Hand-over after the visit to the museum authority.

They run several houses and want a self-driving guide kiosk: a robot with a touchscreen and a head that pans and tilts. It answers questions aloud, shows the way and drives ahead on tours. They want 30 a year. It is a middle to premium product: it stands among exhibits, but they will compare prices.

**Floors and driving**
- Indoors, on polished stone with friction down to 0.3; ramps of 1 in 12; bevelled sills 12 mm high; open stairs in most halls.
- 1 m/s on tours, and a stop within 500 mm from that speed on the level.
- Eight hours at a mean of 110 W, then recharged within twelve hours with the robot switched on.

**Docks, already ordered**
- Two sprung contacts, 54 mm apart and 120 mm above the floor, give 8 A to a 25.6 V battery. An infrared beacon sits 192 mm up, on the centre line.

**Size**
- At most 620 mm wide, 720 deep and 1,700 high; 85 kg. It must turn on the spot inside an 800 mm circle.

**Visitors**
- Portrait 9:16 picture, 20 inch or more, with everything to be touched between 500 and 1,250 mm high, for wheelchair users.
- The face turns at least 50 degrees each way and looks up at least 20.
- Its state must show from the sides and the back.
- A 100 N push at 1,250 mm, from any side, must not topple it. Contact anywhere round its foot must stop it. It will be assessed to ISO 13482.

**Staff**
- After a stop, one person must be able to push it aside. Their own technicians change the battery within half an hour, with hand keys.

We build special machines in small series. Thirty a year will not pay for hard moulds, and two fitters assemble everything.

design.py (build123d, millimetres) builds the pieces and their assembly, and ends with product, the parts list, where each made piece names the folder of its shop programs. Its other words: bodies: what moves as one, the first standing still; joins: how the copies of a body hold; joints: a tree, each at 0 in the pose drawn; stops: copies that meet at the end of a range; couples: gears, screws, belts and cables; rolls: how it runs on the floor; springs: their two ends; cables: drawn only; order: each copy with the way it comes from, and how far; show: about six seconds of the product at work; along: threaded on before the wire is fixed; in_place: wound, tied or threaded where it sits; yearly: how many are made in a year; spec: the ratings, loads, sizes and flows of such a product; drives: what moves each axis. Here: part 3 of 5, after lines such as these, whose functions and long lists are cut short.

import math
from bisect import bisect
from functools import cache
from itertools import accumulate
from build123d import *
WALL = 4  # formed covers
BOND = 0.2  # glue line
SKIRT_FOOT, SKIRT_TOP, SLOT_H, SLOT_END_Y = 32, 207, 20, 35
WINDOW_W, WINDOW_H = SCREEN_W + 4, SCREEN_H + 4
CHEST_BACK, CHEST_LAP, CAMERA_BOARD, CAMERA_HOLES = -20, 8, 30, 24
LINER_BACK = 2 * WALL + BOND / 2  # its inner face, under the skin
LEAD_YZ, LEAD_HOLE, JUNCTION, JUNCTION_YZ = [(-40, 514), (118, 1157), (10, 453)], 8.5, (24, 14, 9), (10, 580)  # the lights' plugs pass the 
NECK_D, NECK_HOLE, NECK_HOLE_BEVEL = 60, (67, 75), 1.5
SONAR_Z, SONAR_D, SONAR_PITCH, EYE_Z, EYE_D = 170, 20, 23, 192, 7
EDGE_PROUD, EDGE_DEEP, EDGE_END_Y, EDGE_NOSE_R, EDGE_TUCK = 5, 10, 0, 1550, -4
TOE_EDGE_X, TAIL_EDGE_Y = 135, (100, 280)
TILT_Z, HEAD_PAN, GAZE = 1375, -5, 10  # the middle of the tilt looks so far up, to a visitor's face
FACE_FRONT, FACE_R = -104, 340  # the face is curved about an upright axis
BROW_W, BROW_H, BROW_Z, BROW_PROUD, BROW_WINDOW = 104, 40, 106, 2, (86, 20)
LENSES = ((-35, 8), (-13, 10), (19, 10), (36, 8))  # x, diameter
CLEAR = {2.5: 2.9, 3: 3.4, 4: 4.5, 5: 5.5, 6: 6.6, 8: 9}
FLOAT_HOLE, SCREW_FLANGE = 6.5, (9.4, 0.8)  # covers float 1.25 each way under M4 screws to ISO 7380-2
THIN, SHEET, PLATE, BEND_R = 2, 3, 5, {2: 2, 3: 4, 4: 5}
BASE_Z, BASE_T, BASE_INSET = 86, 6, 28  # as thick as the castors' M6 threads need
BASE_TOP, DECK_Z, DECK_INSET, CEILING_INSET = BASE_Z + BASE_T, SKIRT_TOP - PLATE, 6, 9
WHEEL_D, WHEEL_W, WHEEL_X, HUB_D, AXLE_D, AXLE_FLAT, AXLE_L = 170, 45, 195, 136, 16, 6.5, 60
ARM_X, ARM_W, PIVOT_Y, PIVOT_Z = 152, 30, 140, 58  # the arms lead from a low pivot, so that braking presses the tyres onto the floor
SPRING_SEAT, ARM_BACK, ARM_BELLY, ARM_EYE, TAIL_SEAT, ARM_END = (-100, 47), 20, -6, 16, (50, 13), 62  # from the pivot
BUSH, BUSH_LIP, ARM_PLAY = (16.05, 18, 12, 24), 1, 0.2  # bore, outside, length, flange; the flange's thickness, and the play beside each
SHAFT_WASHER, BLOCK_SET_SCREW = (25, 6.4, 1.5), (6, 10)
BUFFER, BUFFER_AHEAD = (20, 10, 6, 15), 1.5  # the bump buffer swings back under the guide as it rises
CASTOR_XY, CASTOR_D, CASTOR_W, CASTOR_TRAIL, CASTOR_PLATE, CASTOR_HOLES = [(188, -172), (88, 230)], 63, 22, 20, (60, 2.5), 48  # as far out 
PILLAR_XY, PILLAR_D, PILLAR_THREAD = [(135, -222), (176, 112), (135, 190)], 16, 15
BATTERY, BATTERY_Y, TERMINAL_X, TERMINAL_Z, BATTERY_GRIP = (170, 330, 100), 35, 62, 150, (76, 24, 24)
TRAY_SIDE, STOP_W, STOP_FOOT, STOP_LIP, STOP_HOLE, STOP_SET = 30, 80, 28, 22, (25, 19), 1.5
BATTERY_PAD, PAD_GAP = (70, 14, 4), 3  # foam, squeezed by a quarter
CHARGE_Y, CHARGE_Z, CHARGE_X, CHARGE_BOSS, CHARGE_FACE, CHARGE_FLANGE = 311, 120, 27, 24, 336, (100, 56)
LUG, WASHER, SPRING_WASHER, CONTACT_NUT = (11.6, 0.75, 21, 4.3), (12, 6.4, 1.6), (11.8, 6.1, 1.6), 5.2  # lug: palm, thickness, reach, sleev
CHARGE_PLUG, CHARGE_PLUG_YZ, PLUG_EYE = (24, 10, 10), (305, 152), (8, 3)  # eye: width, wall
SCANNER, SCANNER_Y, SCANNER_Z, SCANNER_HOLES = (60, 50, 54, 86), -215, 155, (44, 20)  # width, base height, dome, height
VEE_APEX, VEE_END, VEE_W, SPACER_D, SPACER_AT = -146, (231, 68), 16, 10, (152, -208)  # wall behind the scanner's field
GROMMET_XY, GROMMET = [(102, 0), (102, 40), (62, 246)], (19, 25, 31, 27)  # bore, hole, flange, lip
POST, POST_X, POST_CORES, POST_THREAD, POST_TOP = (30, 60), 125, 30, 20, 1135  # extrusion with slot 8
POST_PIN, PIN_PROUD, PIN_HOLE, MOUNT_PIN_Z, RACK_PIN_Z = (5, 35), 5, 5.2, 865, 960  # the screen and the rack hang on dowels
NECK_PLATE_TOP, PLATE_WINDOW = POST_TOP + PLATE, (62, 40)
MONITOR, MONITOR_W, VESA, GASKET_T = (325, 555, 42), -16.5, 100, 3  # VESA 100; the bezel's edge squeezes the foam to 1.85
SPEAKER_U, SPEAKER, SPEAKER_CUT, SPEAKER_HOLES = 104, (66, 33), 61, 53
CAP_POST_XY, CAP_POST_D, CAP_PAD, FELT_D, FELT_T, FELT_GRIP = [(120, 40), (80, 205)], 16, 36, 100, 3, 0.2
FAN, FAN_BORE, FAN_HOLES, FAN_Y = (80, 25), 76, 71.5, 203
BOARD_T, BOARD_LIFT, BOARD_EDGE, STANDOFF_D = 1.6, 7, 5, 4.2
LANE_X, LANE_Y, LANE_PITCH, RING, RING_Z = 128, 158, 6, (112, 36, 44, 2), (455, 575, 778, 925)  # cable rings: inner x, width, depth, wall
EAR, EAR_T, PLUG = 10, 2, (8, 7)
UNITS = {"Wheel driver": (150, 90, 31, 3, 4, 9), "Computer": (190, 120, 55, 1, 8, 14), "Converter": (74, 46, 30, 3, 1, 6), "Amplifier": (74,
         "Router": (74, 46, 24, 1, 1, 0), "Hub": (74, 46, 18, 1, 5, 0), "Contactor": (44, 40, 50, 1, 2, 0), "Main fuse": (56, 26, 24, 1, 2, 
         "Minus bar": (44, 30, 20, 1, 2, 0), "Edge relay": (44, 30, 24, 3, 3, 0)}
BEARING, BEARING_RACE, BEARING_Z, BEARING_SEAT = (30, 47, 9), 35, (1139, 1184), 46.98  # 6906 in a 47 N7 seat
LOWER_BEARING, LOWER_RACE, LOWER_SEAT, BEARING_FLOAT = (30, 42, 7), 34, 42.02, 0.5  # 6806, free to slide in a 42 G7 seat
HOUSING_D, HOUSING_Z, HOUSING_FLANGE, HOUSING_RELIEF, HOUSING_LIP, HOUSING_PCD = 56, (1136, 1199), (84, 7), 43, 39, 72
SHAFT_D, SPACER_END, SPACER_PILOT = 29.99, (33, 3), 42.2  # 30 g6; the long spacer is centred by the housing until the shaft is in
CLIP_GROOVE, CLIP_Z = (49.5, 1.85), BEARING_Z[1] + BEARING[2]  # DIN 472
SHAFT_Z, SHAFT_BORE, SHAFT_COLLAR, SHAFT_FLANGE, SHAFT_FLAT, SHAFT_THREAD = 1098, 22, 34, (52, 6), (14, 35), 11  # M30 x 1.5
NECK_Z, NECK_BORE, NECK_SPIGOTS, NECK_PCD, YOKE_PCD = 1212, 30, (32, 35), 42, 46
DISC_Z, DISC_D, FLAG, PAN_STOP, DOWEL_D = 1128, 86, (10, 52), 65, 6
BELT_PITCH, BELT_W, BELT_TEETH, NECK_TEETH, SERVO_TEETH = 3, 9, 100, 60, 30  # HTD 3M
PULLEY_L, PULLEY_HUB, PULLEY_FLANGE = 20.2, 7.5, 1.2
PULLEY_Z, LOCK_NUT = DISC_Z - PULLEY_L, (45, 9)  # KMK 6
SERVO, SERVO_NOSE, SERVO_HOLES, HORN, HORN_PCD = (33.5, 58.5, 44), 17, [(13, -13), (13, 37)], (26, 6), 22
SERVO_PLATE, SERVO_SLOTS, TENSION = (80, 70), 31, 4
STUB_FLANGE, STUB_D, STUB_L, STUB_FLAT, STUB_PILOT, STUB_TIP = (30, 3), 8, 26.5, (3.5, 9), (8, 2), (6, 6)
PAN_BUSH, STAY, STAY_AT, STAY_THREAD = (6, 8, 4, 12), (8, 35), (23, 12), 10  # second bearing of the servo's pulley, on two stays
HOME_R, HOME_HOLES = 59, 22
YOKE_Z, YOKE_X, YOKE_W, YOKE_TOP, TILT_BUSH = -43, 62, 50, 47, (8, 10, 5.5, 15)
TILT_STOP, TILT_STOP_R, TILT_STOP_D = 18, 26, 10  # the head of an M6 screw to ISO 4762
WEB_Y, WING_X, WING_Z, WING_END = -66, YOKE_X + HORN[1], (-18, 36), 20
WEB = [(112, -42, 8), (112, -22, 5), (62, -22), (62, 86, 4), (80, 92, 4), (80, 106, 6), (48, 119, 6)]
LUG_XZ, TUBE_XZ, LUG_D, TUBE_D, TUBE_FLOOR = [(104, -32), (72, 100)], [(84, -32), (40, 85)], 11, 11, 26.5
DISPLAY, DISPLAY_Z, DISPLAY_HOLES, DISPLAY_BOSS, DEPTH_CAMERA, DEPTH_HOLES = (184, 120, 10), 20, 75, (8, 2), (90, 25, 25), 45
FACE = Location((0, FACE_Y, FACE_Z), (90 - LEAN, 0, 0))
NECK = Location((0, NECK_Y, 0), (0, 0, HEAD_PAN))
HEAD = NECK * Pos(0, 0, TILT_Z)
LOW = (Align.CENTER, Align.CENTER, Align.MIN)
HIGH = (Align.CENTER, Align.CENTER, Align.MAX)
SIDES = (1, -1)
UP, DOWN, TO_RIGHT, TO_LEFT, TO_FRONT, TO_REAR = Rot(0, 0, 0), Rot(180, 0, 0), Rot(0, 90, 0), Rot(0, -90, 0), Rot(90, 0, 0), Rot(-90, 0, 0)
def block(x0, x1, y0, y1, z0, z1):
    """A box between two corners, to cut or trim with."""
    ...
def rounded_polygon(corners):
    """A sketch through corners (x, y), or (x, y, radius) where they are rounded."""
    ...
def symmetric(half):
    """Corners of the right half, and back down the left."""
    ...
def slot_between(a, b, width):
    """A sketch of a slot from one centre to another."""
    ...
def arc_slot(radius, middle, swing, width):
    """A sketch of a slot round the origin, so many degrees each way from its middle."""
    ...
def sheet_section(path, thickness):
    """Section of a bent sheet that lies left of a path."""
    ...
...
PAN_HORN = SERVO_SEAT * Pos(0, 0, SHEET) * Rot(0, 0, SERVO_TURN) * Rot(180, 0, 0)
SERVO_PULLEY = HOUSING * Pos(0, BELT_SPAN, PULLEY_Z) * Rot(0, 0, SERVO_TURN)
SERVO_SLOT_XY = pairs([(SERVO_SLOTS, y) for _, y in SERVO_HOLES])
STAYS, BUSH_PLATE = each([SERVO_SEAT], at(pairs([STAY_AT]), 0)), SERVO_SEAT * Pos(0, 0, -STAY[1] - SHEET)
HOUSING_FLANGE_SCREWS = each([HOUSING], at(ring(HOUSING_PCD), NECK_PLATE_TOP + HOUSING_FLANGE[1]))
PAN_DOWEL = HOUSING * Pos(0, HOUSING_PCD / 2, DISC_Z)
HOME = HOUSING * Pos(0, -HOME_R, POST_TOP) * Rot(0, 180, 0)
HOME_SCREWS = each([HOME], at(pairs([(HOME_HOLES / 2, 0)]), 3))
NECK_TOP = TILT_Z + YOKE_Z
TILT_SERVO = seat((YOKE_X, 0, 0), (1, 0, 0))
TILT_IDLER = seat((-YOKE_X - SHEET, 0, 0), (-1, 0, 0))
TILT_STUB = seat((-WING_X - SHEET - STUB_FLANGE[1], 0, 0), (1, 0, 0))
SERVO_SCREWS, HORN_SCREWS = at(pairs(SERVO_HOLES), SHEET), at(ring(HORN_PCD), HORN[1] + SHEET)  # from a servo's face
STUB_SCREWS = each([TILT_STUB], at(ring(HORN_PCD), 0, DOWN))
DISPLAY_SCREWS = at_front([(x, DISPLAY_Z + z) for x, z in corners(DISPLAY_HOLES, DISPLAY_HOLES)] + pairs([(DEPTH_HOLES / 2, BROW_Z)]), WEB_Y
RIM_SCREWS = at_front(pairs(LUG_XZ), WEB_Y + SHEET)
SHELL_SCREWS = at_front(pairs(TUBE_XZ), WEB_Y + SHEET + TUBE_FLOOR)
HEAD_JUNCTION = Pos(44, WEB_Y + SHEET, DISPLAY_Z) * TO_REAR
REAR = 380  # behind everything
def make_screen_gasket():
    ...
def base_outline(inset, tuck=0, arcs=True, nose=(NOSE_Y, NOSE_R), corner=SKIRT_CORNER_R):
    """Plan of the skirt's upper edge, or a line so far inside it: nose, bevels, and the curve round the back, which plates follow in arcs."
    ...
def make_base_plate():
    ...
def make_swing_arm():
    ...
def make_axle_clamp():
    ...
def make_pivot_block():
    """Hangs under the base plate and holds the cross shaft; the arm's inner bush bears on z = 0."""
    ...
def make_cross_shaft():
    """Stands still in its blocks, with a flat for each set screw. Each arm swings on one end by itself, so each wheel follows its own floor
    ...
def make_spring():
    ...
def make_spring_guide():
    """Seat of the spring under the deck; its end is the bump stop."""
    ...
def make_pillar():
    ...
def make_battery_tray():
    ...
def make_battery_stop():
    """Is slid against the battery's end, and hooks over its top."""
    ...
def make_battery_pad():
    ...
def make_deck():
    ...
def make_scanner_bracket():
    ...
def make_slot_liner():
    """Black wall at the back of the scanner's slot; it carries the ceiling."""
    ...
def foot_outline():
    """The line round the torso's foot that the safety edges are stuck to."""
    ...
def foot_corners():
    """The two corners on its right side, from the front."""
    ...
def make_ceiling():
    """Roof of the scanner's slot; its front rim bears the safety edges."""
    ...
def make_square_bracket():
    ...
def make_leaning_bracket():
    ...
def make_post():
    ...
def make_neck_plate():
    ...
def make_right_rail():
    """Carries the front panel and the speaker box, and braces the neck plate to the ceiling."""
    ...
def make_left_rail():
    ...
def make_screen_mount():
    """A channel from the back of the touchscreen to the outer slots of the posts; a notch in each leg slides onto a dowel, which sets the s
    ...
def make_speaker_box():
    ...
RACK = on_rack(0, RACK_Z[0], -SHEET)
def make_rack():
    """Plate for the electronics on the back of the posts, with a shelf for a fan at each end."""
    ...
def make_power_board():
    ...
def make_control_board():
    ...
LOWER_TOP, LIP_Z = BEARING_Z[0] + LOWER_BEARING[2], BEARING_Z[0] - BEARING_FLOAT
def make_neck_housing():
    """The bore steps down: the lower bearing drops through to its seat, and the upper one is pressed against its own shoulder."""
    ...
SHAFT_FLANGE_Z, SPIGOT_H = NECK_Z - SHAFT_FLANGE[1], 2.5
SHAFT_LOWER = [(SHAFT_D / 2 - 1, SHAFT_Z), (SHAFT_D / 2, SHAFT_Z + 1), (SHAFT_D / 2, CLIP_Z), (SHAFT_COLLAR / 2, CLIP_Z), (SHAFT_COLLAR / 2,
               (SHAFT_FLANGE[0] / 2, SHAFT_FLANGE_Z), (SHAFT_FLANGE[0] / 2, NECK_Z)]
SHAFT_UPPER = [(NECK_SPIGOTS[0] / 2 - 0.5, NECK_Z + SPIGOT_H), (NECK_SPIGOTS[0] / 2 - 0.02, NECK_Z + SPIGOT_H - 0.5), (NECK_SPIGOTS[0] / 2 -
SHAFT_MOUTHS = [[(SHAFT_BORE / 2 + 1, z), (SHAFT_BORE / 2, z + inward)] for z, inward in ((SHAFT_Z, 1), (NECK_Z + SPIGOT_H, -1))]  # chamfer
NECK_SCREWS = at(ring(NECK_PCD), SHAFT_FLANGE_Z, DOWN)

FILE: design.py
def make_neck_shaft():
    with BuildPart() as shaft:
        turned([*SHAFT_MOUTHS[0][::-1], *SHAFT_LOWER, *SHAFT_UPPER[-2::-1], *SHAFT_MOUTHS[1]])
        add(block(SHAFT_FLAT[0], 20, -10, 10, SHAFT_Z, SHAFT_Z + SHAFT_FLAT[1]), mode=Mode.SUBTRACT)
        bore(NECK_SCREWS, CLEAR[4], SHAFT_FLANGE[1])
    return shaft.part


NECK_UPPER = [(NECK_SPIGOTS[1] / 2 - 0.5, NECK_TOP + SPIGOT_H), (NECK_SPIGOTS[1] / 2, NECK_TOP + SPIGOT_H - 0.5), (NECK_SPIGOTS[1] / 2, NECK_TOP), (NECK_D / 2 - 0.5, NECK_TOP), (NECK_D / 2, NECK_TOP - 0.5)]
NECK_RECESS = [(NECK_SPIGOTS[0] / 2 + 0.5, NECK_Z), (NECK_SPIGOTS[0] / 2, NECK_Z + 0.5), (NECK_SPIGOTS[0] / 2, NECK_Z + SPIGOT_H + 1), (NECK_BORE / 2, NECK_Z + SPIGOT_H + 1)]
NECK_THREADS, NECK_THREAD = at(ring(NECK_PCD), NECK_Z, DOWN) + at(ring(YOKE_PCD), NECK_TOP), 12


def make_neck():
    with BuildPart() as neck:
        turned([*NECK_UPPER, (NECK_D / 2, NECK_Z + 0.5), (NECK_D / 2 - 0.5, NECK_Z), *NECK_RECESS, (NECK_BORE / 2, NECK_TOP + SPIGOT_H)])
        bore(NECK_THREADS, 4, NECK_THREAD)
    return neck.part


SPACER_BORE, LONG_SPACER, SHORT_SPACER = BEARING[0] + 0.2, BEARING_Z[1] - LOWER_TOP, BEARING_Z[0] - DISC_Z - SHEET
SPACER_STEP = [(SPACER_END[0] / 2, 0), (SPACER_END[0] / 2, SPACER_END[1]), (SPACER_PILOT / 2 - 0.5, SPACER_END[1]), (SPACER_PILOT / 2, SPACER_END[1] + 0.5)]
SPACER_STEPS = [SPACER_STEP, [(r, LONG_SPACER - z) for r, z in SPACER_STEP]]


def make_bearing_spacer():
    """Its narrow ends touch the inner rings only."""
    with BuildPart() as spacer:
        turned([(SPACER_BORE / 2, 0), *SPACER_STEPS[0], *SPACER_STEPS[1][::-1], (SPACER_BORE / 2, LONG_SPACER)])
    return spacer.part


def make_disc_spacer():
    with BuildPart() as spacer:
        Cylinder(SPACER_END[0] / 2, SHORT_SPACER, align=LOW)
        Hole(SPACER_BORE / 2)
    return spacer.part


def make_stop_disc():
    """Keyed on the shaft's flat; its slot ends the pan, and its flag passes the home sensor."""
    with BuildPart() as disc:
        with BuildSketch():
            Circle(DISC_D / 2)
            with Locations((0, -FLAG[1] / 2)):
                RectangleRounded(*FLAG, 2)
            add(arc_slot(HOUSING_PCD / 2, 90, PAN_STOP, DOWEL_D + 0.6), mode=Mode.SUBTRACT)
            punch([(0, 0)], BEARING[0] + 0.3)
            with Locations((SHAFT_FLAT[0] + 0.15, 0)):
                Rectangle(4, 14, align=(Align.MIN, Align.CENTER))
        extrude(amount=SHEET)
    return disc.part


def make_servo_plate():
    """Slides on its slots to tension the belt."""
    with BuildPart() as plate:
        with BuildSketch():
            with Locations((0, SERVO[1] / 2 - SERVO_NOSE)):
                RectangleRounded(*SERVO_PLATE, 4)
            punch([(0, 0)], HORN[0] + 2)
            punch(pairs(SERVO_HOLES), CLEAR[2.5])
            punch(pairs([STAY_AT]), CLEAR[4])
            for x, y in SERVO_SLOT_XY:
                add(slot_between((x, y - TENSION / 2), (x, y + TENSION / 2), CLEAR[5]), mode=Mode.SUBTRACT)
        extrude(amount=SHEET)
    return plate.part


def make_bush_plate():
    """Hangs under the servo's pulley and slides with it; its bush takes the greater part of the belt's pull."""
    (x, y), edge = STAY_AT, 8
    with BuildPart() as plate:
        with BuildSketch():
            add(rounded_polygon(symmetric([(edge, -edge - 2, 6), (x + edge, y - 4, 6), (x + edge, y + edge, 6)])))
            punch([(0, 0)], PAN_BUSH[1])
            punch(pairs([STAY_AT]), CLEAR[4])
        extrude(amount=SHEET)
    return plate.part


STUB_TOP = STUB_FLANGE[1] + STUB_L
STUB_END, (STUB_R, TIP_R, PILOT_R) = STUB_TOP + STUB_TIP[1], ((d - 0.04) / 2 for d in (STUB_D, STUB_TIP[0], STUB_PILOT[0]))
STUB_PROFILE = [(TIP_R - 0.5, STUB_END), (TIP_R, STUB_END - 0.5), (TIP_R, STUB_TOP), (STUB_R - 0.5, STUB_TOP), (STUB_R, STUB_TOP - 0.5), (STUB_R, STUB_FLANGE[1]),
                (STUB_FLANGE[0] / 2, STUB_FLANGE[1]), (STUB_FLANGE[0] / 2, 0)]
STUB_BACK = [(PILOT_R - 0.5, -STUB_PILOT[1]), (PILOT_R, 0.5 - STUB_PILOT[1]), (PILOT_R, 0)]


def make_stub_shaft():
    """Carries the pan servo's pulley, piloted in the horn and with its tip in a bush; a second one carries the head's left side."""
    with BuildPart() as stub:
        turned([(0, -STUB_PILOT[1]), (0, STUB_END), *STUB_PROFILE, *STUB_BACK[::-1]])
        add(block(STUB_FLAT[0], STUB_D, -STUB_D, STUB_D, STUB_TOP - STUB_FLAT[1], STUB_TOP), mode=Mode.SUBTRACT)
        drill(at(ring(HORN_PCD), 0), CLEAR[2.5], 4)
    return stub.part


# ================================================================ inside the head
YOKE_SCREWS = at(ring(YOKE_PCD), YOKE_Z + SHEET)
TILT_STOP_SCREW = TILT_IDLER * Rot(0, 0, GAZE) * Pos(0, TILT_STOP_R)


def make_yoke():
    half = YOKE_X + SHEET
    with BuildPart() as yoke:
        extrude(Plane.XZ * sheet_section([(-half, YOKE_TOP), (-half, YOKE_Z), (half, YOKE_Z), (half, YOKE_TOP)], SHEET), amount=YOKE_W / 2, both=True)
        fillet(yoke.edges().filter_by(Axis.X).group_by(Axis.Z)[-1], 8)
        with Locations(*at([(0, 0)], YOKE_Z)):  # the base is wider round the neck
            Cylinder(NECK_D / 2, SHEET, align=LOW)
        drill(at([(0, 0)], YOKE_Z), NECK_SPIGOTS[1] + 0.3, 4)
        drill(YOKE_SCREWS, CLEAR[4], 4)
        drill([TILT_SERVO], HORN[0] + 2, 4)
        drill(each([TILT_SERVO], at(pairs(SERVO_HOLES), 0)), CLEAR[2.5], 4)
        drill([TILT_IDLER], TILT_BUSH[1], 4)
        drill([TILT_STOP_SCREW], CLEAR[6], 4)
    return yoke.part


def make_head_carrier():
    """Its web carries the display, the depth camera and both shells; its wings turn on the tilt axis."""
    half, low, high = WING_X + SHEET, *WING_Z
    with BuildPart() as carrier:
        with BuildSketch(Plane.XY.offset(low)):
            add(sheet_section([(-half, WING_END), (-half, WEB_Y), (half, WEB_Y), (half, WING_END)], SHEET))
        extrude(amount=high - low)
        fillet(carrier.edges().filter_by(Axis.X).group_by(Axis.Y)[-1], 14)
        add(from_front(rounded_polygon(symmetric(WEB)), WEB_Y, WEB_Y + SHEET))
        add(from_front(rounded_polygon([(x, DISPLAY_Z + z, 8) for x, z in symmetric([(27, -45), (27, 45)])]), WEB_Y, WEB_Y + SHEET), mode=Mode.SUBTRACT)
        drill(at_front([(0, BROW_Z)], WEB_Y), 14, 4)  # for the camera's plug
        drill(DISPLAY_SCREWS + RIM_SCREWS, CLEAR[3], 4)
        drill([HEAD_JUNCTION], LEAD_HOLE, 4)
        drill(sunk(SHELL_SCREWS, TUBE_FLOOR), 3, 4)
        drill(each([TILT_SERVO], at(ring(HORN_PCD), HORN[1])), CLEAR[2.5], 4)
        drill(sunk(STUB_SCREWS, STUB_FLANGE[1]), 2.5, 4)
        drill(sunk([TILT_STUB], -STUB_FLANGE[1]), STUB_D, 4)
        extrude(Plane(TILT_STUB) * arc_slot(TILT_STOP_R, 90, TILT_STOP, TILT_STOP_D + 0.6), amount=8, dir=(1, 0, 0), mode=Mode.SUBTRACT)
    return carrier.part


# ================================================================ standard parts
SOCKET_HEADS = {2.5: (4.5, 2), 3: (5.5, 2.5), 4: (7, 3), 5: (8.5, 4), 6: (10, 5), 8: (13, 6)}  # head, key
BUTTON_HEADS = {3: (5.7, 2), 4: (7.6, 2.5), 5: (9.5, 3), 6: (10.5, 4)}


@cache
def make_screw(code):
    standard, size = code.split()
    d, length = map(float, size.lstrip("M").split("x"))
    r = d / 2
    if standard == "ISO4762":
        (head, key), top = SOCKET_HEADS[d], d
        outline = [(r, 0), (head / 2, 0), (head / 2, 0.9 * d), (head / 2 - 0.1 * d, d)]
    elif standard == "ISO7380-2":
        (head, key), top, (flange, t) = BUTTON_HEADS[d], 0.55 * d, SCREW_FLANGE
        outline = [(r, 0), (flange / 2, 0), (flange / 2, t), (0.45 * head, t), (0.36 * head, 0.42 * d), (0.65 * key, top)]
    elif standard == "ISO7380":
        (head, key), top = BUTTON_HEADS[d], 0.55 * d
        outline = [(r, 0), (head / 2, 0), (head / 2, 0.08 * d), (0.45 * head, 0.22 * d), (0.65 * key, top)]
    else:
        key, top = 0.65 * d, 0.83 * d
        outline = [(r, 0), (0.95 * d, 0), (0.95 * d, 0.48 * d), (0.62 * d, top)]
    tip = [(0.1 * d, -length), (r, 0.8 * d - length)] if standard == "TAPPING" else [(0.38 * d, -length), (r, 0.12 * d - length)]
    with BuildPart() as screw:
        turned([(0, -length), *tip, *outline, (0, top)])
        with BuildSketch(Plane.XY.offset(top)):
            RegularPolygon(key / 2, 6, major_radius=False)
        extrude(amount=-0.4 * d, mode=Mode.SUBTRACT)
    return screw.part


@cache
def make_sleeve(outside, inside, low, high):
    """Inserts, standoffs, stays, spacers, dowels and bearing rings."""
    with BuildPart() as sleeve:
        turned([(inside / 2, low), (outside / 2, low), (outside / 2, high), (inside / 2, high)])
    return sleeve.part


@cache
def make_nut(thread, flats, height):
    with BuildPart() as nut:
        with BuildSketch():
            RegularPolygon(flats / 2, 6, major_radius=False)
            Circle(thread / 2, mode=Mode.SUBTRACT)
        extrude(amount=height)
    return nut.part


def make_lug():
    """Ring terminal; its sleeve lies along y."""
    palm, t, reach, sleeve = LUG
    with BuildPart() as lug:
        with BuildSketch():
            Circle(palm / 2)
            Rectangle(sleeve - 1, reach - 5, align=(Align.CENTER, Align.MIN))
            punch([(0, 0)], 6.4)
        extrude(amount=t)
        with Locations(Pos(0, reach, sleeve / 2 + 0.05) * TO_REAR):
            Cylinder(sleeve / 2, 10, align=HIGH)
    return lug.part


def make_lock_nut():
    with BuildPart() as nut:
        with BuildSketch():
            Circle(LOCK_NUT[0] / 2)
            Circle(BEARING[0] / 2, mode=Mode.SUBTRACT)
            with PolarLocations(LOCK_NUT[0] / 2, 4):
                Rectangle(4, 5, mode=Mode.SUBTRACT)
        extrude(amount=LOCK_NUT[1])
    return nut.part


def make_slot_nut():
    with BuildPart() as nut:
        extrude(Plane.YZ * rounded_polygon(symmetric([(6.2, -4.2), (8, -2.4), (8, 0), (3.9, 0), (3.9, 1.6)])), amount=3.9, both=True)
        Hole(2.5)
    return nut.part


@cache
def make_bush(size):
    inside, outside, length, flange = size
    tip = BUSH_LIP - length
    with BuildPart() as bush:
        turned([(inside / 2, tip), (outside / 2 - 0.4, tip), (outside / 2, tip + 0.8), (outside / 2, 0), (flange / 2, 0), (flange / 2, BUSH_LIP), (inside / 2, BUSH_LIP)])
    return bush.part


def make_bore_clip():
    with BuildPart() as clip:
        with BuildSketch():
            Circle(CLIP_GROOVE[0] / 2)
            punch([(0, -0.9)], 42.5)
            with Locations((0, -21)):
                RectangleRounded(17, 4.4, 1)
            punch(pairs([(6.2, -20.9)]), 2.5)
            Rectangle(7.3, 30, align=(Align.CENTER, Align.MAX), mode=Mode.SUBTRACT)
        extrude(amount=1.75)
    return clip.part


def make_buffer():
    d, height, thread, stud = BUFFER
    with BuildPart() as buffer:
        turned([(0, -stud), (thread / 2, -stud), (thread / 2, 0), (d / 2, 0), (0.44 * d, height, 1), (0, height)])
    return buffer.part


def make_grommet():
    inside, hole, flange, lip = (d / 2 for d in GROMMET)
    with BuildPart() as grommet:
        turned([(inside, -3), (hole - 1, -3), (lip, 0), (hole, 0), (hole, PLATE), (flange, PLATE), (flange, PLATE + 2, 1), (inside, PLATE + 2, 1)])
    return grommet.part


# ================================================================ bought units: running gear
def make_hub_stator():
    """Axle and winding of the hub motor; z runs outward from the middle of the tyre."""
    with BuildPart() as stator:
        r = (AXLE_D - 0.06) / 2
        turned([(4, -AXLE_L), (r, -AXLE_L), (r, -12), (20, -12), (20, -4), (38, -4), (38, -13), (58, -13), (58, 13), (38, 13), (38, 4), (20, 4), (20, 12), (r, 12), (r, 19), (0, 19), (0, -AXLE_L + 2), (4, -AXLE_L + 2)])
        add(block(-r, r, -r, -AXLE_FLAT, -AXLE_L, -WHEEL_W / 2 - 3), mode=Mode.SUBTRACT)
    return stator.part


def make_hub_rotor():
    half, r = WHEEL_W / 2, AXLE_D / 2 + 0.05
    with BuildPart() as rotor:
        turned([(r, -half), (22, -half), (28, 3 - half), (60, 3 - half), (62, 1 - half), (HUB_D / 2, 1 - half), (HUB_D / 2, half - 1), (62, half - 1), (60, half - 3), (28, half - 3), (22, half), (0, half),
                (0, 19.2), (r, 19.2), (r, 12.1), (20, 12.1), (20, 16), (58.6, 16), (58.6, -16), (20, -16), (20, -12.1), (r, -12.1)])
    return rotor.part


def make_tyre():
    with BuildPart() as tyre:
        turned([(HUB_D / 2, -WHEEL_W / 2), (WHEEL_D / 2, -WHEEL_W / 2, 9), (WHEEL_D / 2, WHEEL_W / 2, 9), (HUB_D / 2, WHEEL_W / 2)])
    return tyre.part


CASTOR_AXLE = Pos(-CASTOR_TRAIL, 0, CASTOR_D / 2 - BASE_Z) * TO_FRONT


def make_castor_plate():
    side, t = CASTOR_PLATE
    with BuildPart() as plate:
        with BuildSketch():
            RectangleRounded(side, side, 5)
            punch(corners(CASTOR_HOLES, CASTOR_HOLES), 6.4)
        extrude(amount=-t)
        turned([(0, -t), (15, -t), (19, -t - 4), (4, -t - 4), (4, -t - 10.1), (6, -t - 10.1), (4, -t - 12), (0, -t - 12)])  # upper race and king pin
    return plate.part

def make_castor_fork():
    top, axle, inside = -CASTOR_PLATE[1] - 8, CASTOR_AXLE.position, CASTOR_W / 2 + 2
    with BuildPart() as fork:
        extrude(Plane.YZ * sheet_section([(inside + 2, -BASE_Z), (inside + 2, top), (-inside - 2, top), (-inside - 2, -BASE_Z)], THIN), amount=CASTOR_D, both=True)
        extrude(Plane.XZ * rounded_polygon([(20, top), (-20, top), (axle.X - 11, axle.Z - 9, 7), (axle.X + 6, axle.Z - 9, 7), (20, top - 10)]), amount=CASTOR_W, both=True, mode=Mode.INTERSECT)
        turned([(0, top), (20, top), (19, top + 3.9), (0, top + 3.9)])  # lower race
        drill([Pos(0, 0, top)], 8.1, 4)
        with Locations(CASTOR_AXLE):
            Cylinder(3, 2 * inside + 10)
    return fork.part


def make_castor_wheel():
    r, half = CASTOR_D / 2, CASTOR_W / 2
    with BuildPart() as wheel:
        turned([(3.05, -half - 1.9), (8, -half - 1.9), (8, -6), (r - 9, -6), (r - 8, -half), (r, -half, 4), (r, half, 4), (r - 8, half), (r - 9, 6), (8, 6), (8, half + 1.9), (3.05, half + 1.9)])
    return wheel.part


# ================================================================ bought units: neck drive
def make_servo():
    """Case of the bus servo; its horn stands on z = 0."""
    with BuildPart() as case:
        with BuildSketch():
            with Locations((0, SERVO[1] / 2 - SERVO_NOSE)):
                RectangleRounded(*SERVO[:2], 3)
        extrude(amount=-SERVO[2])
        bore([UP], 12.1, 8.1)
        bore(at(pairs(SERVO_HOLES), 0), 2.5, 5)
    return case.part


def make_servo_horn():
    with BuildPart() as horn:
        turned([(0, -8), (6, -8), (6, 0.1), (HORN[0] / 2, 0.1), (HORN[0] / 2, HORN[1]), (0, HORN[1])])
        bore(at(ring(HORN_PCD), HORN[1]), 2.5, 5)
        bore([Pos(0, 0, HORN[1])], STUB_PILOT[0], STUB_PILOT[1] + 0.5)
    return horn.part


def set_screw_places(bore_d, flat):
    """One set screw bears on the shaft's flat, the other on its round."""
    return [Pos(flat, 0, PULLEY_HUB / 2) * TO_RIGHT, Pos(0, bore_d / 2, PULLEY_HUB / 2) * TO_REAR]


def make_pulley(teeth, bore_d, hub_d):
    tips = teeth * BELT_PITCH / math.tau - 0.38
    with BuildPart() as pulley:
        with BuildSketch(Plane.XY.offset(PULLEY_HUB)):
            Circle(tips)
            with PolarLocations(tips, teeth):
                SlotOverall(2.6, 2, mode=Mode.SUBTRACT)
        extrude(amount=PULLEY_L - PULLEY_HUB)
        with Locations((0, 0, PULLEY_HUB), (0, 0, PULLEY_L - PULLEY_FLANGE)):
            Cylinder(tips + 2, PULLEY_FLANGE, align=LOW)
        Cylinder(hub_d / 2, PULLEY_HUB, align=LOW)
        Hole(bore_d / 2 + 0.01)
        bore(sunk(set_screw_places(0, 0), -hub_d), 4, hub_d)
    return pulley.part


def on_belt(s, out):
    """The point so far along the belt's pitch line, clockwise from where it leaves the neck's pulley, and so far outside it."""
    wrap, normal = SERVO_R * (math.pi - 2 * BELT_SLANT), math.pi / 2 - BELT_SLANT
    s %= BELT_TEETH * BELT_PITCH
    if s < BELT_RUN:
        centre, radius, turn, along = 0, NECK_R, normal, s
    elif s < 2 * BELT_RUN + wrap:
        on_wheel = min(s - BELT_RUN, wrap)
        centre, radius, turn, along = BELT_SPAN, SERVO_R, normal - on_wheel / SERVO_R, s - BELT_RUN - on_wheel
    else:
        centre, radius, turn, along = 0, NECK_R, -normal - (s - 2 * BELT_RUN - wrap) / NECK_R, 0
    return centre + (radius + out) * math.cos(turn) + along * math.sin(turn), (radius + out) * math.sin(turn) - along * math.cos(turn)


def make_belt():
    tooth = [(-1, -0.38), (-0.6, -1.3), (0, -1.53), (0.6, -1.3), (1, -0.38)]
    wrap = SERVO_R * (math.pi - 2 * BELT_SLANT)
    a, b, c, d = (on_belt(s, 0.8) for s in accumulate((0, BELT_RUN, wrap, BELT_RUN)))
    with BuildPart() as belt:
        with BuildSketch():
            with BuildLine():
                Line(a, b)
                ThreePointArc(b, (BELT_SPAN + SERVO_R + 0.8, 0), c)
                Line(c, d)
                ThreePointArc(d, (-NECK_R - 0.8, 0), a)
            make_face()
            add(rounded_polygon([on_belt(BELT_PHASE + k * BELT_PITCH + s, out) for k in range(BELT_TEETH) for s, out in tooth]), mode=Mode.SUBTRACT)
        extrude(amount=BELT_W / 2, both=True)
    return belt.part


def make_home_sensor():
    """Slotted light barrier on its foot; z hangs down from the neck plate."""
    gap = POST_TOP - DISC_Z - SHEET / 2
    with BuildPart() as sensor:
        with BuildSketch():
            SlotOverall(HOME_HOLES + 8, 8)
            punch(pairs([(HOME_HOLES / 2, 0)]), CLEAR[3])
        extrude(amount=3)
        add(block(-5, 5, -4, 14, 0, 2 * gap))
        add(block(-5, 5, 5, 14, gap - 2.5, gap + 2.5), mode=Mode.SUBTRACT)
    return sensor.part


# ================================================================ bought units: electrics
def make_battery():
    with BuildPart() as battery:
        Box(*BATTERY, align=LOW)
        fillet(battery.edges(), 6)
        with Locations(*at_front(pairs([(TERMINAL_X, TERMINAL_Z - BASE_TOP - THIN)]), BATTERY[1] / 2)):
            Cylinder(9, 12, align=LOW)
        with Locations(BATTERY_AT.inverse() * BATTERY_DATA):
            Cylinder(6, 8, align=HIGH)
        width, height, depth = BATTERY_GRIP
        for turn in (0, 180):  # a grip in each end, with room for the fingers behind its lip
            with Locations(Rot(0, 0, turn) * Pos(0, BATTERY[1] / 2, BATTERY[2] / 2) * TO_REAR):
                Box(width, height, depth, align=HIGH, mode=Mode.SUBTRACT)
                with Locations((0, -height / 2, -6)):
                    Box(width, height, depth - 6, align=HIGH, mode=Mode.SUBTRACT)
    return battery.part


def sockets(kind, side):
    """Mouths of a unit's sockets on the right (1) or left (-1), from below; z looks out of each."""
    width, height, depth, right, left, _ = UNITS[kind]
    count = right if side > 0 else left
    return [Pos(-side * (width / 2 + PLUG[0]), height * ((k + 0.5) / count - 0.5), EAR_T + min(depth / 2, 12)) * Rot(0, -side * 90, 0) for k in range(count)]


@cache
def make_unit(kind):
    """A boxed unit on a base with two ears, with its plugs."""
    width, height, depth, _, _, grooves = UNITS[kind]
    with BuildPart() as unit:
        with BuildSketch():
            RectangleRounded(width, height + 2 * EAR, 3)
            punch(unit_holes(kind), CLEAR[3])
        extrude(amount=EAR_T)
        with BuildSketch():
            RectangleRounded(width, height, 3)
        extrude(amount=depth)
        if grooves:
            with Locations((0, 0, depth)):
                with GridLocations(width / (grooves + 1), 0, grooves, 1):
                    Box(width / (grooves + 1) - 3, height, depth / 4, align=HIGH, mode=Mode.SUBTRACT)
        with Locations(*sockets(kind, 1), *sockets(kind, -1)):
            Box(PLUG[1], PLUG[1], PLUG[0], align=HIGH)
    return unit.part


def make_cable_ring():
    """A split ring on a foot; the cables run through it along y."""
    _, width, depth, wall = RING
    with BuildPart() as loop:
        with BuildSketch(Plane.XZ):
            with Locations((width / 2, depth / 2 + wall)):
                RectangleRounded(width + 2 * wall, depth + 2 * wall, 2 * wall)
                RectangleRounded(width, depth, wall, mode=Mode.SUBTRACT)
                Rectangle(1, depth, align=(Align.CENTER, Align.MIN), mode=Mode.SUBTRACT)
            Rectangle(26, wall, align=(Align.CENTER, Align.MIN))
        extrude(amount=4, both=True)
        drill(at([(-8, 0)], 0), CLEAR[3], 3)
    return loop.part


def make_fan_frame():
    side, depth = FAN
    with BuildPart() as frame:
        with BuildSketch():
            RectangleRounded(side, side, 4)
            punch(corners(FAN_HOLES, FAN_HOLES), 4.3)
            punch([(0, 0)], FAN_BORE)
        extrude(amount=depth)
        Cylinder(17.5, 3, align=LOW)
        for size in ((side, 4, 3), (4, side, 3)):  # struts
            Box(*size, align=LOW)
    return frame.part


def make_fan_rotor():
    with BuildPart() as rotor:
        with Locations((0, 0, 3.1)):
            Cylinder(17.5, FAN[1] - 4, align=LOW)
        with Locations(*(Rot(0, 0, 360 * k / 7) * Pos(25, 0, 14) * Rot(45, 0, 0) for k in range(7))):
            Box(22, 22, 1.2)
    return rotor.part


def make_monitor():
    with BuildPart() as monitor:
        with BuildSketch():
            RectangleRounded(*MONITOR[:2], 4)
        extrude(amount=MONITOR[2])
        with Locations((0, 0, MONITOR[2])):
            Box(WINDOW_W + 8, WINDOW_H + 8, 3, align=HIGH, mode=Mode.SUBTRACT)
        add(block(-100, 100, -MONITOR[1] / 2, -150, 0, 20), mode=Mode.SUBTRACT)  # bay of its sockets
        bore(sunk(VESA_SCREWS, THIN), 4, 9)
    return monitor.part


def make_glass(width, height, thickness):
    with BuildPart() as glass:
        Box(width, height, thickness, align=HIGH)
    return glass.part


def make_display():
    with BuildPart() as display:
        with BuildSketch(Plane.XY.offset(DISPLAY_BOSS[1])):
            RectangleRounded(*DISPLAY[:2], 3)
        extrude(amount=DISPLAY[2])
        with Locations(*corners(DISPLAY_HOLES, DISPLAY_HOLES)):
            Cylinder(DISPLAY_BOSS[0] / 2, DISPLAY_BOSS[1], align=LOW)
        add(block(-12, 12, -6, 6, -6, DISPLAY_BOSS[1]))  # its socket
        bore(at(corners(DISPLAY_HOLES, DISPLAY_HOLES), 0, DOWN), 3, 5)
    return display.part


def make_depth_camera():
    with BuildPart() as camera:
        with BuildSketch():
            SlotOverall(*DEPTH_CAMERA[:2])
        extrude(amount=DEPTH_CAMERA[2])
        for x, diameter in LENSES:
            with Locations((x, 0)):
                Cylinder(diameter / 2 - 0.4, WEB_Y - FACE_FRONT, align=LOW)
        bore(at(pairs([(DEPTH_HOLES / 2, 0)]), 0, DOWN), 3, 5)
    return camera.part


def make_chest_camera(width, height, radius):
    with BuildPart() as camera:
        with BuildSketch():
            RectangleRounded(CAMERA_BOARD, CAMERA_BOARD, 2)
            punch(corners(CAMERA_HOLES, CAMERA_HOLES)[::3], 2.4)
        extrude(amount=-BOARD_T)
        with BuildSketch():
            RectangleRounded(width - 0.6, height - 0.6, radius - 0.4)
        extrude(amount=7)
        Box(10, 6, 6, align=HIGH)  # its socket
    return camera.part


def make_speaker():
    side, depth = SPEAKER
    r = SPEAKER_CUT / 2 - 0.6
    with BuildPart() as speaker:
        with BuildSketch():
            RectangleRounded(side, side, 8)
            punch(corners(SPEAKER_HOLES, SPEAKER_HOLES), 3.6)
            punch([(0, 0)], 2 * r - 2)
        extrude(amount=0.8)
        turned([(0, -depth), (22.5, -depth), (22.5, -19), (25, -19), (r, 0), (r, 0.8), (r - 3, 3), (r - 6, 0.8), (9, -15), (0, -12)])
    return speaker.part


def make_scanner():
    width, base, dome, height = SCANNER
    with BuildPart() as scanner:
        with BuildSketch():
            RectangleRounded(width, width, 5)
        extrude(amount=base)
        turned([(0, base), (dome / 2, base), (dome / 2 - 3, height, 3), (0, height)])
        bore(at_front(pairs([(SCANNER_HOLES[0] / 2, SCANNER_HOLES[1])]), width / 2), 3, 6)
    return scanner.part


SONAR_BODY = (46, 22, 10)


def make_sonar():
    """Sender and receiver in rubber sleeves, on their case."""
    with BuildPart() as sonar:
        with Locations(*at(pairs([(SONAR_PITCH / 2, 0)]), -0.5)):
            Cylinder((SONAR_D - BOND) / 2, 8, align=HIGH)
            Cylinder(SONAR_D / 2 - 2, 1, align=HIGH, mode=Mode.SUBTRACT)
        with Locations((0, 0, -WALL - 3)):
            Box(*SONAR_BODY, align=HIGH)
    return sonar.part


JUNCTION_SOCKETS = [Pos(x, side * JUNCTION[1] / 2, JUNCTION[2] / 2) * turn for side, turn in zip(SIDES, (TO_REAR, TO_FRONT)) for x in (6, -6)]


def make_eye():
    """A small optical sensor whose barrel looks through the skirt."""
    with BuildPart() as eye:
        turned([(0, -0.2), ((EYE_D - BOND) / 2, -0.2), ((EYE_D - BOND) / 2, -WALL - 0.3), (5, -WALL - 0.3), (5, -12), (0, -12)])
    return eye.part


def rim_between(outline, x0, x1, y0, y1):
    """The stretch of a plate's rim that lies in a window, from its front or left end."""
    rim = Wire((outline & rounded_polygon([(x0, y0), (x1, y0), (x1, y1), (x0, y1)])).edges().filter_by(lambda e: outline.wire().distance_to(e @ 0.5) < 0.01))
    return rim if sum(rim @ 0) < sum(rim @ 1) else Wire([edge.reversed() for edge in rim.order_edges()[::-1]])


@cache
def edge_rim(name):
    """Where a length of safety edge lies: across the front, or on the right."""
    nose, bevel = (sorted(map(Vector, corner.vertices()), key=lambda end: end.X) for corner in foot_corners())
    return rim_between(*{"nose": (foot_outline(), -nose[0].X, nose[0].X, -REAR, 0), "bevel": (foot_outline(), nose[1].X, REAR, -REAR, bevel[0].Y),
                         "flank": (foot_outline(), 0, REAR, bevel[1].Y, EDGE_END_Y), "toe": (base_outline(BASE_INSET), -TOE_EDGE_X, TOE_EDGE_X, -REAR, 0),
                         "tail": (base_outline(BASE_INSET), 0, REAR, *TAIL_EDGE_Y)}[name])


def on_rim(name, along):
    """The place on a length's back, so far from its first end or, if negative, from its last; z looks into the plate."""
    rim = edge_rim(name)
    share = along / rim.length % 1
    return seat(rim @ share, Vector(0, 0, 1).cross(rim % share))


@cache
def make_safety_edge(name):
    """A hollow rubber strip, stuck to a plate's rim; the contacts inside it close wherever it is pressed. Turned over, it fits the left side."""
    half = PLATE / 2
    section = rounded_polygon([(0, -half), (EDGE_DEEP - 1.2, -half), (EDGE_DEEP, 1.2 - half), (EDGE_DEEP, half - 1.2), (EDGE_DEEP - 1.2, half), (0, half)])
    with BuildPart() as edge:
        sweep(on_rim(name, 0) * TO_RIGHT * section, path=edge_rim(name))
    return edge.part


def make_light_junction():
    """Four keyed sockets in one block, on a peg."""
    with BuildPart() as junction:
        Box(*JUNCTION, align=LOW)
        Cylinder((LEAD_HOLE - BOND) / 2, SHEET, align=HIGH)
        bore(JUNCTION_SOCKETS, 6, 1)
    return junction.part


def make_charge_plug():
    """Both halves of a keyed plug, with the latch on top; the skirt's half looks to the right."""
    length, width, height = CHARGE_PLUG
    with BuildPart() as plug:
        Box(*CHARGE_PLUG)
        add(block(-length / 2, -PLUG_EYE[0] / 2 - 1, -width / 5, width / 5, 0, height / 2 + 3))
    return plug.part


def make_panel_barrel(flange, length):
    """A push button or a socket with an M16 x 1 barrel; its flange lies on z = 0."""
    with BuildPart() as barrel:
        turned([(0, -length), (8, -length), (8, 0), (flange / 2, 0), (flange / 2, 1), (flange / 2 - 1, 2), (6.5, 2), (6.5, 1), (0, 1)])
    return barrel.part


def make_stop_body():
    with BuildPart() as body:
        turned([(0, -13), (11, -13), (11, 0), (14.75, 0), (14.75, 11, 1), (9.1, 11), (9.1, 5), (0, 5)])
    return body.part


def make_stop_head():
    with BuildPart() as head:
        turned([(0, 10), (9, 10), (9, 20), (20, 20, 1.5), (20, 39, 9), (0, 39)])
    return head.part


def make_stop_contacts():
    with BuildPart() as contacts:
        with Locations((0, 0, -13)):
            Box(29.5, 29.5, 6, align=HIGH)
        with Locations(*at(pairs([(5, 0)]), -19)):
            Box(9.7, 38, 28, align=HIGH)
    return contacts.part


# ================================================================ assembly
SCREWS = {  # those of the running gear, the neck and the head go in with medium threadlocker
    "Castor screw": ("ISO7380 M6x10", CASTOR_SCREWS),
    "Block screw": ("ISO4762 M6x20", BLOCK_SCREWS),
    "Axle screw": ("ISO4762 M6x25", CLAMP_SCREWS),
    "Shaft screw": ("ISO7380 M6x10", sunk(SHAFT_ENDS, -SHAFT_WASHER[2])),
    "Battery screw": ("ISO7380 M5x10", STOP_SCREWS),
    "Base bracket screw": ("ISO7380 M4x8", foot_screws(HOLDER_BRACKETS)),
    "Drop holder screw": ("ISO7380-2 M4x12", HOLDER_SCREWS),
    "Pillar screw": ("ISO7380 M6x16", at(pairs(PILLAR_XY), BASE_Z, DOWN)),
    "Deck screw": ("ISO7380 M6x16", at(pairs(PILLAR_XY), SKIRT_TOP)),
    "Guide screw": ("ISO7380 M6x16", at(SPRING_XY, SKIRT_TOP)),
    "Post foot screw": ("ISO4762 M8x20", at(CORE_XY, DECK_Z, DOWN)),
    "Post head screw": ("ISO4762 M8x20", at(CORE_XY, NECK_PLATE_TOP)),
    "Scanner screw": ("ISO7380 M3x8", each([SCANNER_BACK], SCANNER_SCREWS)),
    "Scanner bracket screw": ("ISO7380 M4x8", each([SCANNER_BACK], SCANNER_FOOT_SCREWS)),
    "Deck unit screw": ("ISO7380 M3x6", DECK_UNIT_SCREWS),
    "Deck ring screw": ("ISO7380 M3x6", DECK_RING_SCREWS),
    "Ceiling screw": ("ISO7380 M5x25", at(VEE_XY + SPACER_XY, CEILING_TOP)),
    "Rail foot screw": ("ISO7380 M5x8", at(RAIL_FOOT_XY, CEILING_TOP + THIN)),
    "Rail head screw": ("ISO7380 M5x8", at(RAIL_HEAD_XY, POST_TOP - THIN, DOWN)),
    "Deck bracket screw": ("ISO7380 M4x8", foot_screws(DECK_BRACKETS + SKIRT_BRACKETS)),
    "Ceiling bracket screw": ("ISO7380 M4x8", foot_screws(CEILING_BRACKETS)),
    "Top bracket screw": ("ISO7380 M4x8", foot_screws(SHOULDER_BRACKETS + LINER_BRACKETS)),
    "VESA screw": ("ISO7380 M4x10", each([MOUNT], VESA_SCREWS)),
    "Mount screw": ("ISO7380 M5x8", MOUNT_SCREWS),
    "Speaker screw": ("TAPPING 2.9x6.5", each([SPEAKER_BOX], SPEAKER_SCREWS)),
    "Speaker box screw": ("TAPPING 3.5x13", each([SPEAKER_BOX], BOX_SCREWS)),
    "Rack screw": ("ISO7380 M5x10", RACK_SCREWS),
    "Rack unit screw": ("ISO7380 M3x6", RACK_UNIT_SCREWS),
    "Ring screw": ("ISO7380 M3x6", RING_SCREWS),
    "Board screw": ("ISO7380 M3x6", BOARD_SCREWS),
    "Fan screw": ("ISO4762 M4x35", FAN_SCREWS),
    "Neck housing screw": ("ISO4762 M5x12", HOUSING_FLANGE_SCREWS),
    "Neck screw": ("ISO4762 M4x16", each([NECK], NECK_SCREWS)),
    "Home sensor screw": ("ISO7380 M3x8", HOME_SCREWS),
    "Tension screw": ("ISO7380 M5x8", each([SERVO_SEAT], at(SERVO_SLOT_XY, SHEET))),
    "Pan servo screw": ("ISO4762 M2.5x6", each([PAN_SERVO], SERVO_SCREWS)),
    "Pan horn screw": ("ISO4762 M2.5x6", each([PAN_HORN], HORN_SCREWS)),
    "Stay screw": ("ISO7380 M4x10", sunk(STAYS, -SHEET)),
    "Bush plate screw": ("ISO7380 M4x10", each([BUSH_PLATE], at(pairs([STAY_AT]), 0, DOWN))),
    "Yoke screw": ("ISO4762 M4x12", each([HEAD], YOKE_SCREWS)),
    "Tilt servo screw": ("ISO4762 M2.5x6", each([HEAD * TILT_SERVO], SERVO_SCREWS)),
    "Tilt horn screw": ("ISO4762 M2.5x6", each([HEAD * TILT_SERVO], HORN_SCREWS)),
    "Stub screw": ("ISO4762 M2.5x6", each([HEAD], STUB_SCREWS)),
    "Tilt stop screw": ("ISO4762 M6x10", [HEAD * TILT_STOP_SCREW]),
    "Display screw": ("ISO7380 M3x6", each([HEAD], DISPLAY_SCREWS)),
    "Rim screw": ("ISO7380 M3x6", each([HEAD], RIM_SCREWS)),
    "Head shell screw": ("ISO4762 M3x30", each([HEAD], SHELL_SCREWS)),
    "Cap screw": ("ISO7380-2 M4x12", at(pairs(CAP_POST_XY), POST_TOP, DOWN)),
    "Camera screw": ("TAPPING 2.2x6.5", each([FACE], CAMERA_SCREWS)),
    "Front panel screw": ("ISO7380-2 M4x8", sunk(BOSSES, -THIN)),
    "Rear skirt screw": ("ISO7380-2 M4x10", REAR_SKIRT_SCREWS),
    "Side screw": ("ISO7380-2 M4x10", SIDE_SCREWS),
    "Flank screw": ("ISO7380-2 M4x8", FLANK_SCREWS),
    "Liner screw": ("ISO7380-2 M4x16", LINER_SCREWS),
    "Stop housing screw": ("ISO7380-2 M4x8", HOUSING_SCREWS),
    "Door screw": ("ISO7380-2 M4x8", DOOR_SCREWS),
}
SQUARE_BRACKETS, LEANING_BRACKETS = DECK_BRACKETS + CEILING_BRACKETS + LINER_BRACKETS + HOLDER_BRACKETS, SKIRT_BRACKETS + SHOULDER_BRACKETS
CAP_INSERTS, RIM_INSERTS = at(pairs(CAP_POST_XY), NECK_PLATE_TOP, DOWN), each([HEAD], sunk(RIM_SCREWS, SHEET))
NECK_PULLEY, BROW = NECK * Pos(0, 0, PULLEY_Z), HEAD * Pos(0, FACE_FRONT - BROW_PROUD, BROW_Z) * TO_FRONT
NECK_SET_SCREWS = each([NECK_PULLEY], sunk(set_screw_places(BEARING[0], SHAFT_FLAT[0]), -5))
SERVO_SET_SCREWS = each([SERVO_PULLEY], sunk(set_screw_places(2 * STUB_R, STUB_FLAT[0]), -5))
SPRINGS = at(SPRING_XY, PIVOT_Z + SPRING_SEAT[1])
UPPER_EDGES, LOWER_EDGES = ([Pos(0, 0, z) * Rot(0, turn, 0) for turn in (0, 180)] for z in (CEILING_Z + PLATE / 2, BASE_Z + BASE_T / 2))
ON_STOP, ON_BUTTONS = STOP_BUTTON * Pos(0, 0, 0.5), sunk(BUTTONS, -0.5)

# one nut holds a contact in its block; the lug is clamped between that nut and a second one, so that no plastic lies in the joint
INNER_WASHERS, INNER_NUTS, CONTACT_LUGS, OUTER_WASHERS, SPRING_WASHERS, OUTER_NUTS = (
    [Pos(side * CHARGE_X, CHARGE_Y - stack, CHARGE_Z) * TO_FRONT * Rot(0, 0, -90 * side) for side in SIDES]
    for stack in accumulate((0, WASHER[2], CONTACT_NUT, LUG[1], WASHER[2], SPRING_WASHER[2])))
JUNCTIONS = [*each(sunk(both_sides([JUNCTION_HOLE]), LINER_BACK + BOND), [DOWN]), HEAD * HEAD_JUNCTION]
FAN_NUTS = each(sunk(FAN_SCREWS, FAN[1] + SHEET), [DOWN])
BATTERY_PADS = each(BATTERY_STOPS, [Pos(0, BATTERY_PAD[1] / 2 + 1 - STOP_LIP, BATTERY[2] + PAD_GAP - BATTERY_PAD[2])])


def screws(name):
    code, places = SCREWS[name]
    return [place * make_screw(code) for place in places]


if __name__ == "__main__":
    assembly = Compound(children=[
        # running gear
        Pos(0, 0, BASE_Z) * make_base_plate(),  # Base plate-1
        *[place * make_castor_plate() for place in CASTORS],  # Castor plate
        *[place * make_castor_fork() for place in CASTORS],  # Castor fork
        *[place * CASTOR_AXLE * make_castor_wheel() for place in CASTORS],  # Castor wheel
        *screws("Castor screw"),  # Castor screw
        *[place * make_pivot_block() for place in BLOCKS],  # Pivot block
        *screws("Block screw"),  # Block screw
        *[place * make_sleeve(BLOCK_SET_SCREW[0], 0, -BLOCK_SET_SCREW[1], 0) for place in BLOCK_SET_SCREWS],  # Block set screw
        *[place * make_bush(BUSH) for place in BUSHES],  # Arm bush
        CROSS_SHAFT * make_cross_shaft(),  # Cross shaft-1
        *[place * make_swing_arm() for place in ARMS],  # Swing arm
        *[place * make_sleeve(*SHAFT_WASHER[:2], 0, SHAFT_WASHER[2]) for place in SHAFT_ENDS],  # Shaft washer
        *screws("Shaft screw"),  # Shaft screw
        *[place * ON_BUFFERS[0] * make_buffer() for place in ARMS],  # Bump buffer
        *[place * ON_BUFFERS[1] * make_buffer() for place in ARMS],  # Droop buffer
        *[place * make_hub_stator() for place in WHEELS],  # Hub motor stator
        *[place * make_hub_rotor() for place in WHEELS],  # Hub motor rotor
        *[place * make_tyre() for place in WHEELS],  # Tyre
        *[place * make_axle_clamp() for place in CLAMPS],  # Axle clamp
        *screws("Axle screw"),  # Axle screw
        *[place * make_spring() for place in SPRINGS],  # Spring
        *[place * make_spring_guide() for place in at(SPRING_XY, DECK_Z, DOWN)],  # Spring guide
        *screws("Guide screw"),  # Guide screw
        # on the base plate
        Pos(0, BATTERY_Y, BASE_TOP) * make_battery_tray(),  # Battery tray-1
        BATTERY_AT * make_battery(),  # Battery-1
        *[place * make_battery_stop() for place in BATTERY_STOPS],  # Battery stop
        *[place * make_battery_pad() for place in BATTERY_PADS],  # Battery pad
        *screws("Battery screw"),  # Battery screw
        *screws("Base bracket screw"),  # Base bracket screw
        *[place * make_pillar() for place in at(pairs(PILLAR_XY), BASE_TOP)],  # Pillar
        *screws("Pillar screw"),  # Pillar screw
        LOWER_EDGES[0] * make_safety_edge("toe"),  # Toe edge-1
        *[place * make_safety_edge("tail") for place in LOWER_EDGES],  # Tail edge
        # deck and scanner slot
        Pos(0, 0, DECK_Z) * make_deck(),  # Deck-1
        *screws("Deck screw"),  # Deck screw
        *[place * make_grommet() for place in at(pairs(GROMMET_XY), DECK_Z) + at(pairs([PLATE_WINDOW]), POST_TOP)],  # Grommet
        Pos(0, SCANNER_Y, SCANNER_Z) * make_scanner(),  # Laser scanner-1
        SCANNER_BACK * make_scanner_bracket(),  # Scanner bracket-1
        *screws("Scanner screw"),  # Scanner screw
        *screws("Scanner bracket screw"),  # Scanner bracket screw
        DECK_UNITS["Main fuse"] * make_unit("Main fuse"),  # Main fuse-1
        DECK_UNITS["Contactor"] * make_unit("Contactor"),  # Contactor-1
        DECK_UNITS["Gyro"] * make_unit("Gyro"),  # Gyro-1
        DECK_UNITS["Minus bar"] * make_unit("Minus bar"),  # Minus bar-1
        DECK_UNITS["Edge relay"] * make_unit("Edge relay"),  # Edge relay-1
        *screws("Deck unit screw"),  # Deck unit screw
        Pos(0, 0, SKIRT_TOP) * make_slot_liner(),  # Slot liner-1
        *[place * make_sleeve(SPACER_D, 5.3, 0, LINER_H) for place in at(SPACER_XY, SKIRT_TOP)],  # Slot spacer
        Pos(0, 0, CEILING_Z) * make_ceiling(),  # Ceiling-1
        UPPER_EDGES[0] * make_safety_edge("nose"),  # Safety edge-1
        *[place * make_safety_edge("bevel") for place in UPPER_EDGES],  # Bevel edge
        *[place * make_safety_edge("flank") for place in UPPER_EDGES],  # Flank edge
        *screws("Ceiling screw"),  # Ceiling screw
        *[place * make_square_bracket() for place in SQUARE_BRACKETS],  # Square bracket
        *[place * make_leaning_bracket() for place in LEANING_BRACKETS],  # Leaning bracket
        *screws("Deck bracket screw"),  # Deck bracket screw
        *screws("Ceiling bracket screw"),  # Ceiling bracket screw
        *screws("Top bracket screw"),  # Top bracket screw
        # frame, screen and speakers
        *[place * make_post() for place in POSTS],  # Post
        *screws("Post foot screw"),  # Post foot screw
        *[place * make_slot_nut() for place in SLOT_NUTS],  # Slot nut
        *[place * make_sleeve(POST_PIN[0], 0, 0, POST_PIN[1]) for place in sunk(MOUNT_PINS + RACK_PINS, POST_PIN[1] - PIN_PROUD)],  # Post pin
        Pos(0, 0, POST_TOP) * make_neck_plate(),  # Neck plate-1
        *screws("Post head screw"),  # Post head screw
        Location() * make_right_rail(),  # Right rail-1
        Location() * make_left_rail(),  # Left rail-1
        *screws("Rail foot screw"),  # Rail foot screw
        *screws("Rail head screw"),  # Rail head screw
        MOUNT * make_monitor(),  # Touchscreen-1
        FACE * Pos(0, 0, MONITOR_W) * make_glass(WINDOW_W + 6, WINDOW_H + 6, 3),  # Touchscreen glass-1
        FACE * Pos(0, 0, MONITOR_W) * make_screen_gasket(),  # Screen gasket-1
        MOUNT * make_screen_mount(),  # Screen mount-1
        *screws("VESA screw"),  # VESA screw
        *screws("Mount screw"),  # Mount screw
        SPEAKER_BOX * make_speaker_box(),  # Speaker box-1
        *[SPEAKER_BOX * place * make_speaker() for place in SPEAKERS],  # Loudspeaker
        *screws("Speaker screw"),  # Speaker screw
        *screws("Speaker box screw"),  # Speaker box screw
        # electronics
        RACK * make_rack(),  # Electronics rack-1
        *screws("Rack screw"),  # Rack screw
        RACK_UNITS["Wheel driver"] * make_unit("Wheel driver"),  # Wheel driver-1
        RACK_UNITS["Computer"] * make_unit("Computer"),  # Computer-1
        RACK_UNITS["Converter 19 V"] * make_unit("Converter"),  # Converter 19 V-1
        RACK_UNITS["Converter 12 V"] * make_unit("Converter"),  # Converter 12 V-1
        RACK_UNITS["Converter 5 V"] * make_unit("Converter"),  # Converter 5 V-1
        RACK_UNITS["Amplifier"] * make_unit("Amplifier"),  # Amplifier-1
        RACK_UNITS["Router"] * make_unit("Router"),  # Router-1
        RACK_UNITS["Hub"] * make_unit("Hub"),  # Hub-1
        *screws("Rack unit screw"),  # Rack unit screw
        *[place * make_cable_ring() for place in RINGS + DECK_RINGS],  # Cable ring
        *screws("Deck ring screw"),  # Deck ring screw
        *screws("Ring screw"),  # Ring screw
        *[place * make_sleeve(STANDOFF_D, 3, 0, SHEET + BOARD_LIFT) for place in STANDOFFS],  # Standoff
        BOARDS[0] * make_power_board(),  # Power board-1
        BOARDS[1] * make_control_board(),  # Control board-1
        *screws("Board screw"),  # Board screw
        *[place * make_fan_frame() for place in FANS],  # Fan frame
        *[place * make_fan_rotor() for place in FANS],  # Fan rotor
        *screws("Fan screw"),  # Fan screw
        *[place * make_nut(4, 7, 5) for place in FAN_NUTS],  # Fan nut
        # neck
        HOUSING * make_neck_housing(),  # Neck housing-1
        *screws("Neck housing screw"),  # Neck housing screw
        PAN_DOWEL * make_sleeve(DOWEL_D, 0, 0, 20),  # Pan stop pin-1
        HOUSING * Pos(0, 0, BEARING_Z[0]) * make_sleeve(LOWER_BEARING[1], LOWER_RACE + 0.1, 0, LOWER_BEARING[2]),  # Lower outer ring-1
        NECK * Pos(0, 0, BEARING_Z[0]) * make_sleeve(LOWER_RACE, LOWER_BEARING[0], 0, LOWER_BEARING[2]),  # Lower inner ring-1
        NECK * Pos(0, 0, LOWER_TOP) * make_bearing_spacer(),  # Bearing spacer-1
        HOUSING * Pos(0, 0, BEARING_Z[1]) * make_sleeve(BEARING[1], BEARING_RACE + 0.1, 0, BEARING[2]),  # Bearing outer ring-1
        NECK * Pos(0, 0, BEARING_Z[1]) * make_sleeve(BEARING_RACE, BEARING[0], 0, BEARING[2]),  # Bearing inner ring-1
        HOUSING * Pos(0, 0, CLIP_Z + 0.05) * make_bore_clip(),  # Bearing circlip-1
        NECK * make_neck_shaft(),  # Neck shaft-1
        NECK * make_neck(),  # Neck-1
        *screws("Neck screw"),  # Neck screw
        NECK * Pos(0, 0, DISC_Z + SHEET) * make_disc_spacer(),  # Disc spacer-1
        NECK * Pos(0, 0, DISC_Z) * make_stop_disc(),  # Stop disc-1
        NECK_PULLEY * make_pulley(NECK_TEETH, BEARING[0], 42),  # Neck pulley-1
        *[place * make_sleeve(4, 0, -5, 0) for place in NECK_SET_SCREWS + SERVO_SET_SCREWS],  # Set screw
        NECK_PULLEY * DOWN * make_lock_nut(),  # Lock nut-1
        HOME * make_home_sensor(),  # Home sensor-1
        *screws("Home sensor screw"),  # Home sensor screw
        SERVO_SEAT * make_servo_plate(),  # Servo plate-1
        *screws("Tension screw"),  # Tension screw
        *[place * make_servo() for place in (PAN_SERVO, HEAD * TILT_SERVO)],  # Servo
        *[place * make_servo_horn() for place in (PAN_HORN, HEAD * TILT_SERVO)],  # Servo horn
        *[place * make_stub_shaft() for place in (PAN_HORN * Pos(0, 0, HORN[1]), HEAD * TILT_STUB)],  # Stub shaft
        *screws("Pan servo screw"),  # Pan servo screw
        *screws("Pan horn screw"),  # Pan horn screw
        SERVO_PULLEY * make_pulley(SERVO_TEETH, STUB_D, 20),  # Servo pulley-1
        BELT * make_belt(),  # Belt-1
        *[place * make_sleeve(STAY[0], 4, -STAY[1], 0) for place in STAYS],  # Stay
        *screws("Stay screw"),  # Stay screw
        BUSH_PLATE * make_bush_plate(),  # Bush plate-1
        BUSH_PLATE * Pos(0, 0, SHEET) * make_bush(PAN_BUSH),  # Pan bush-1
        *screws("Bush plate screw"),  # Bush plate screw
        # head
        HEAD * make_yoke(),  # Yoke-1
        *screws("Yoke screw"),  # Yoke screw
        *screws("Tilt servo screw"),  # Tilt servo screw
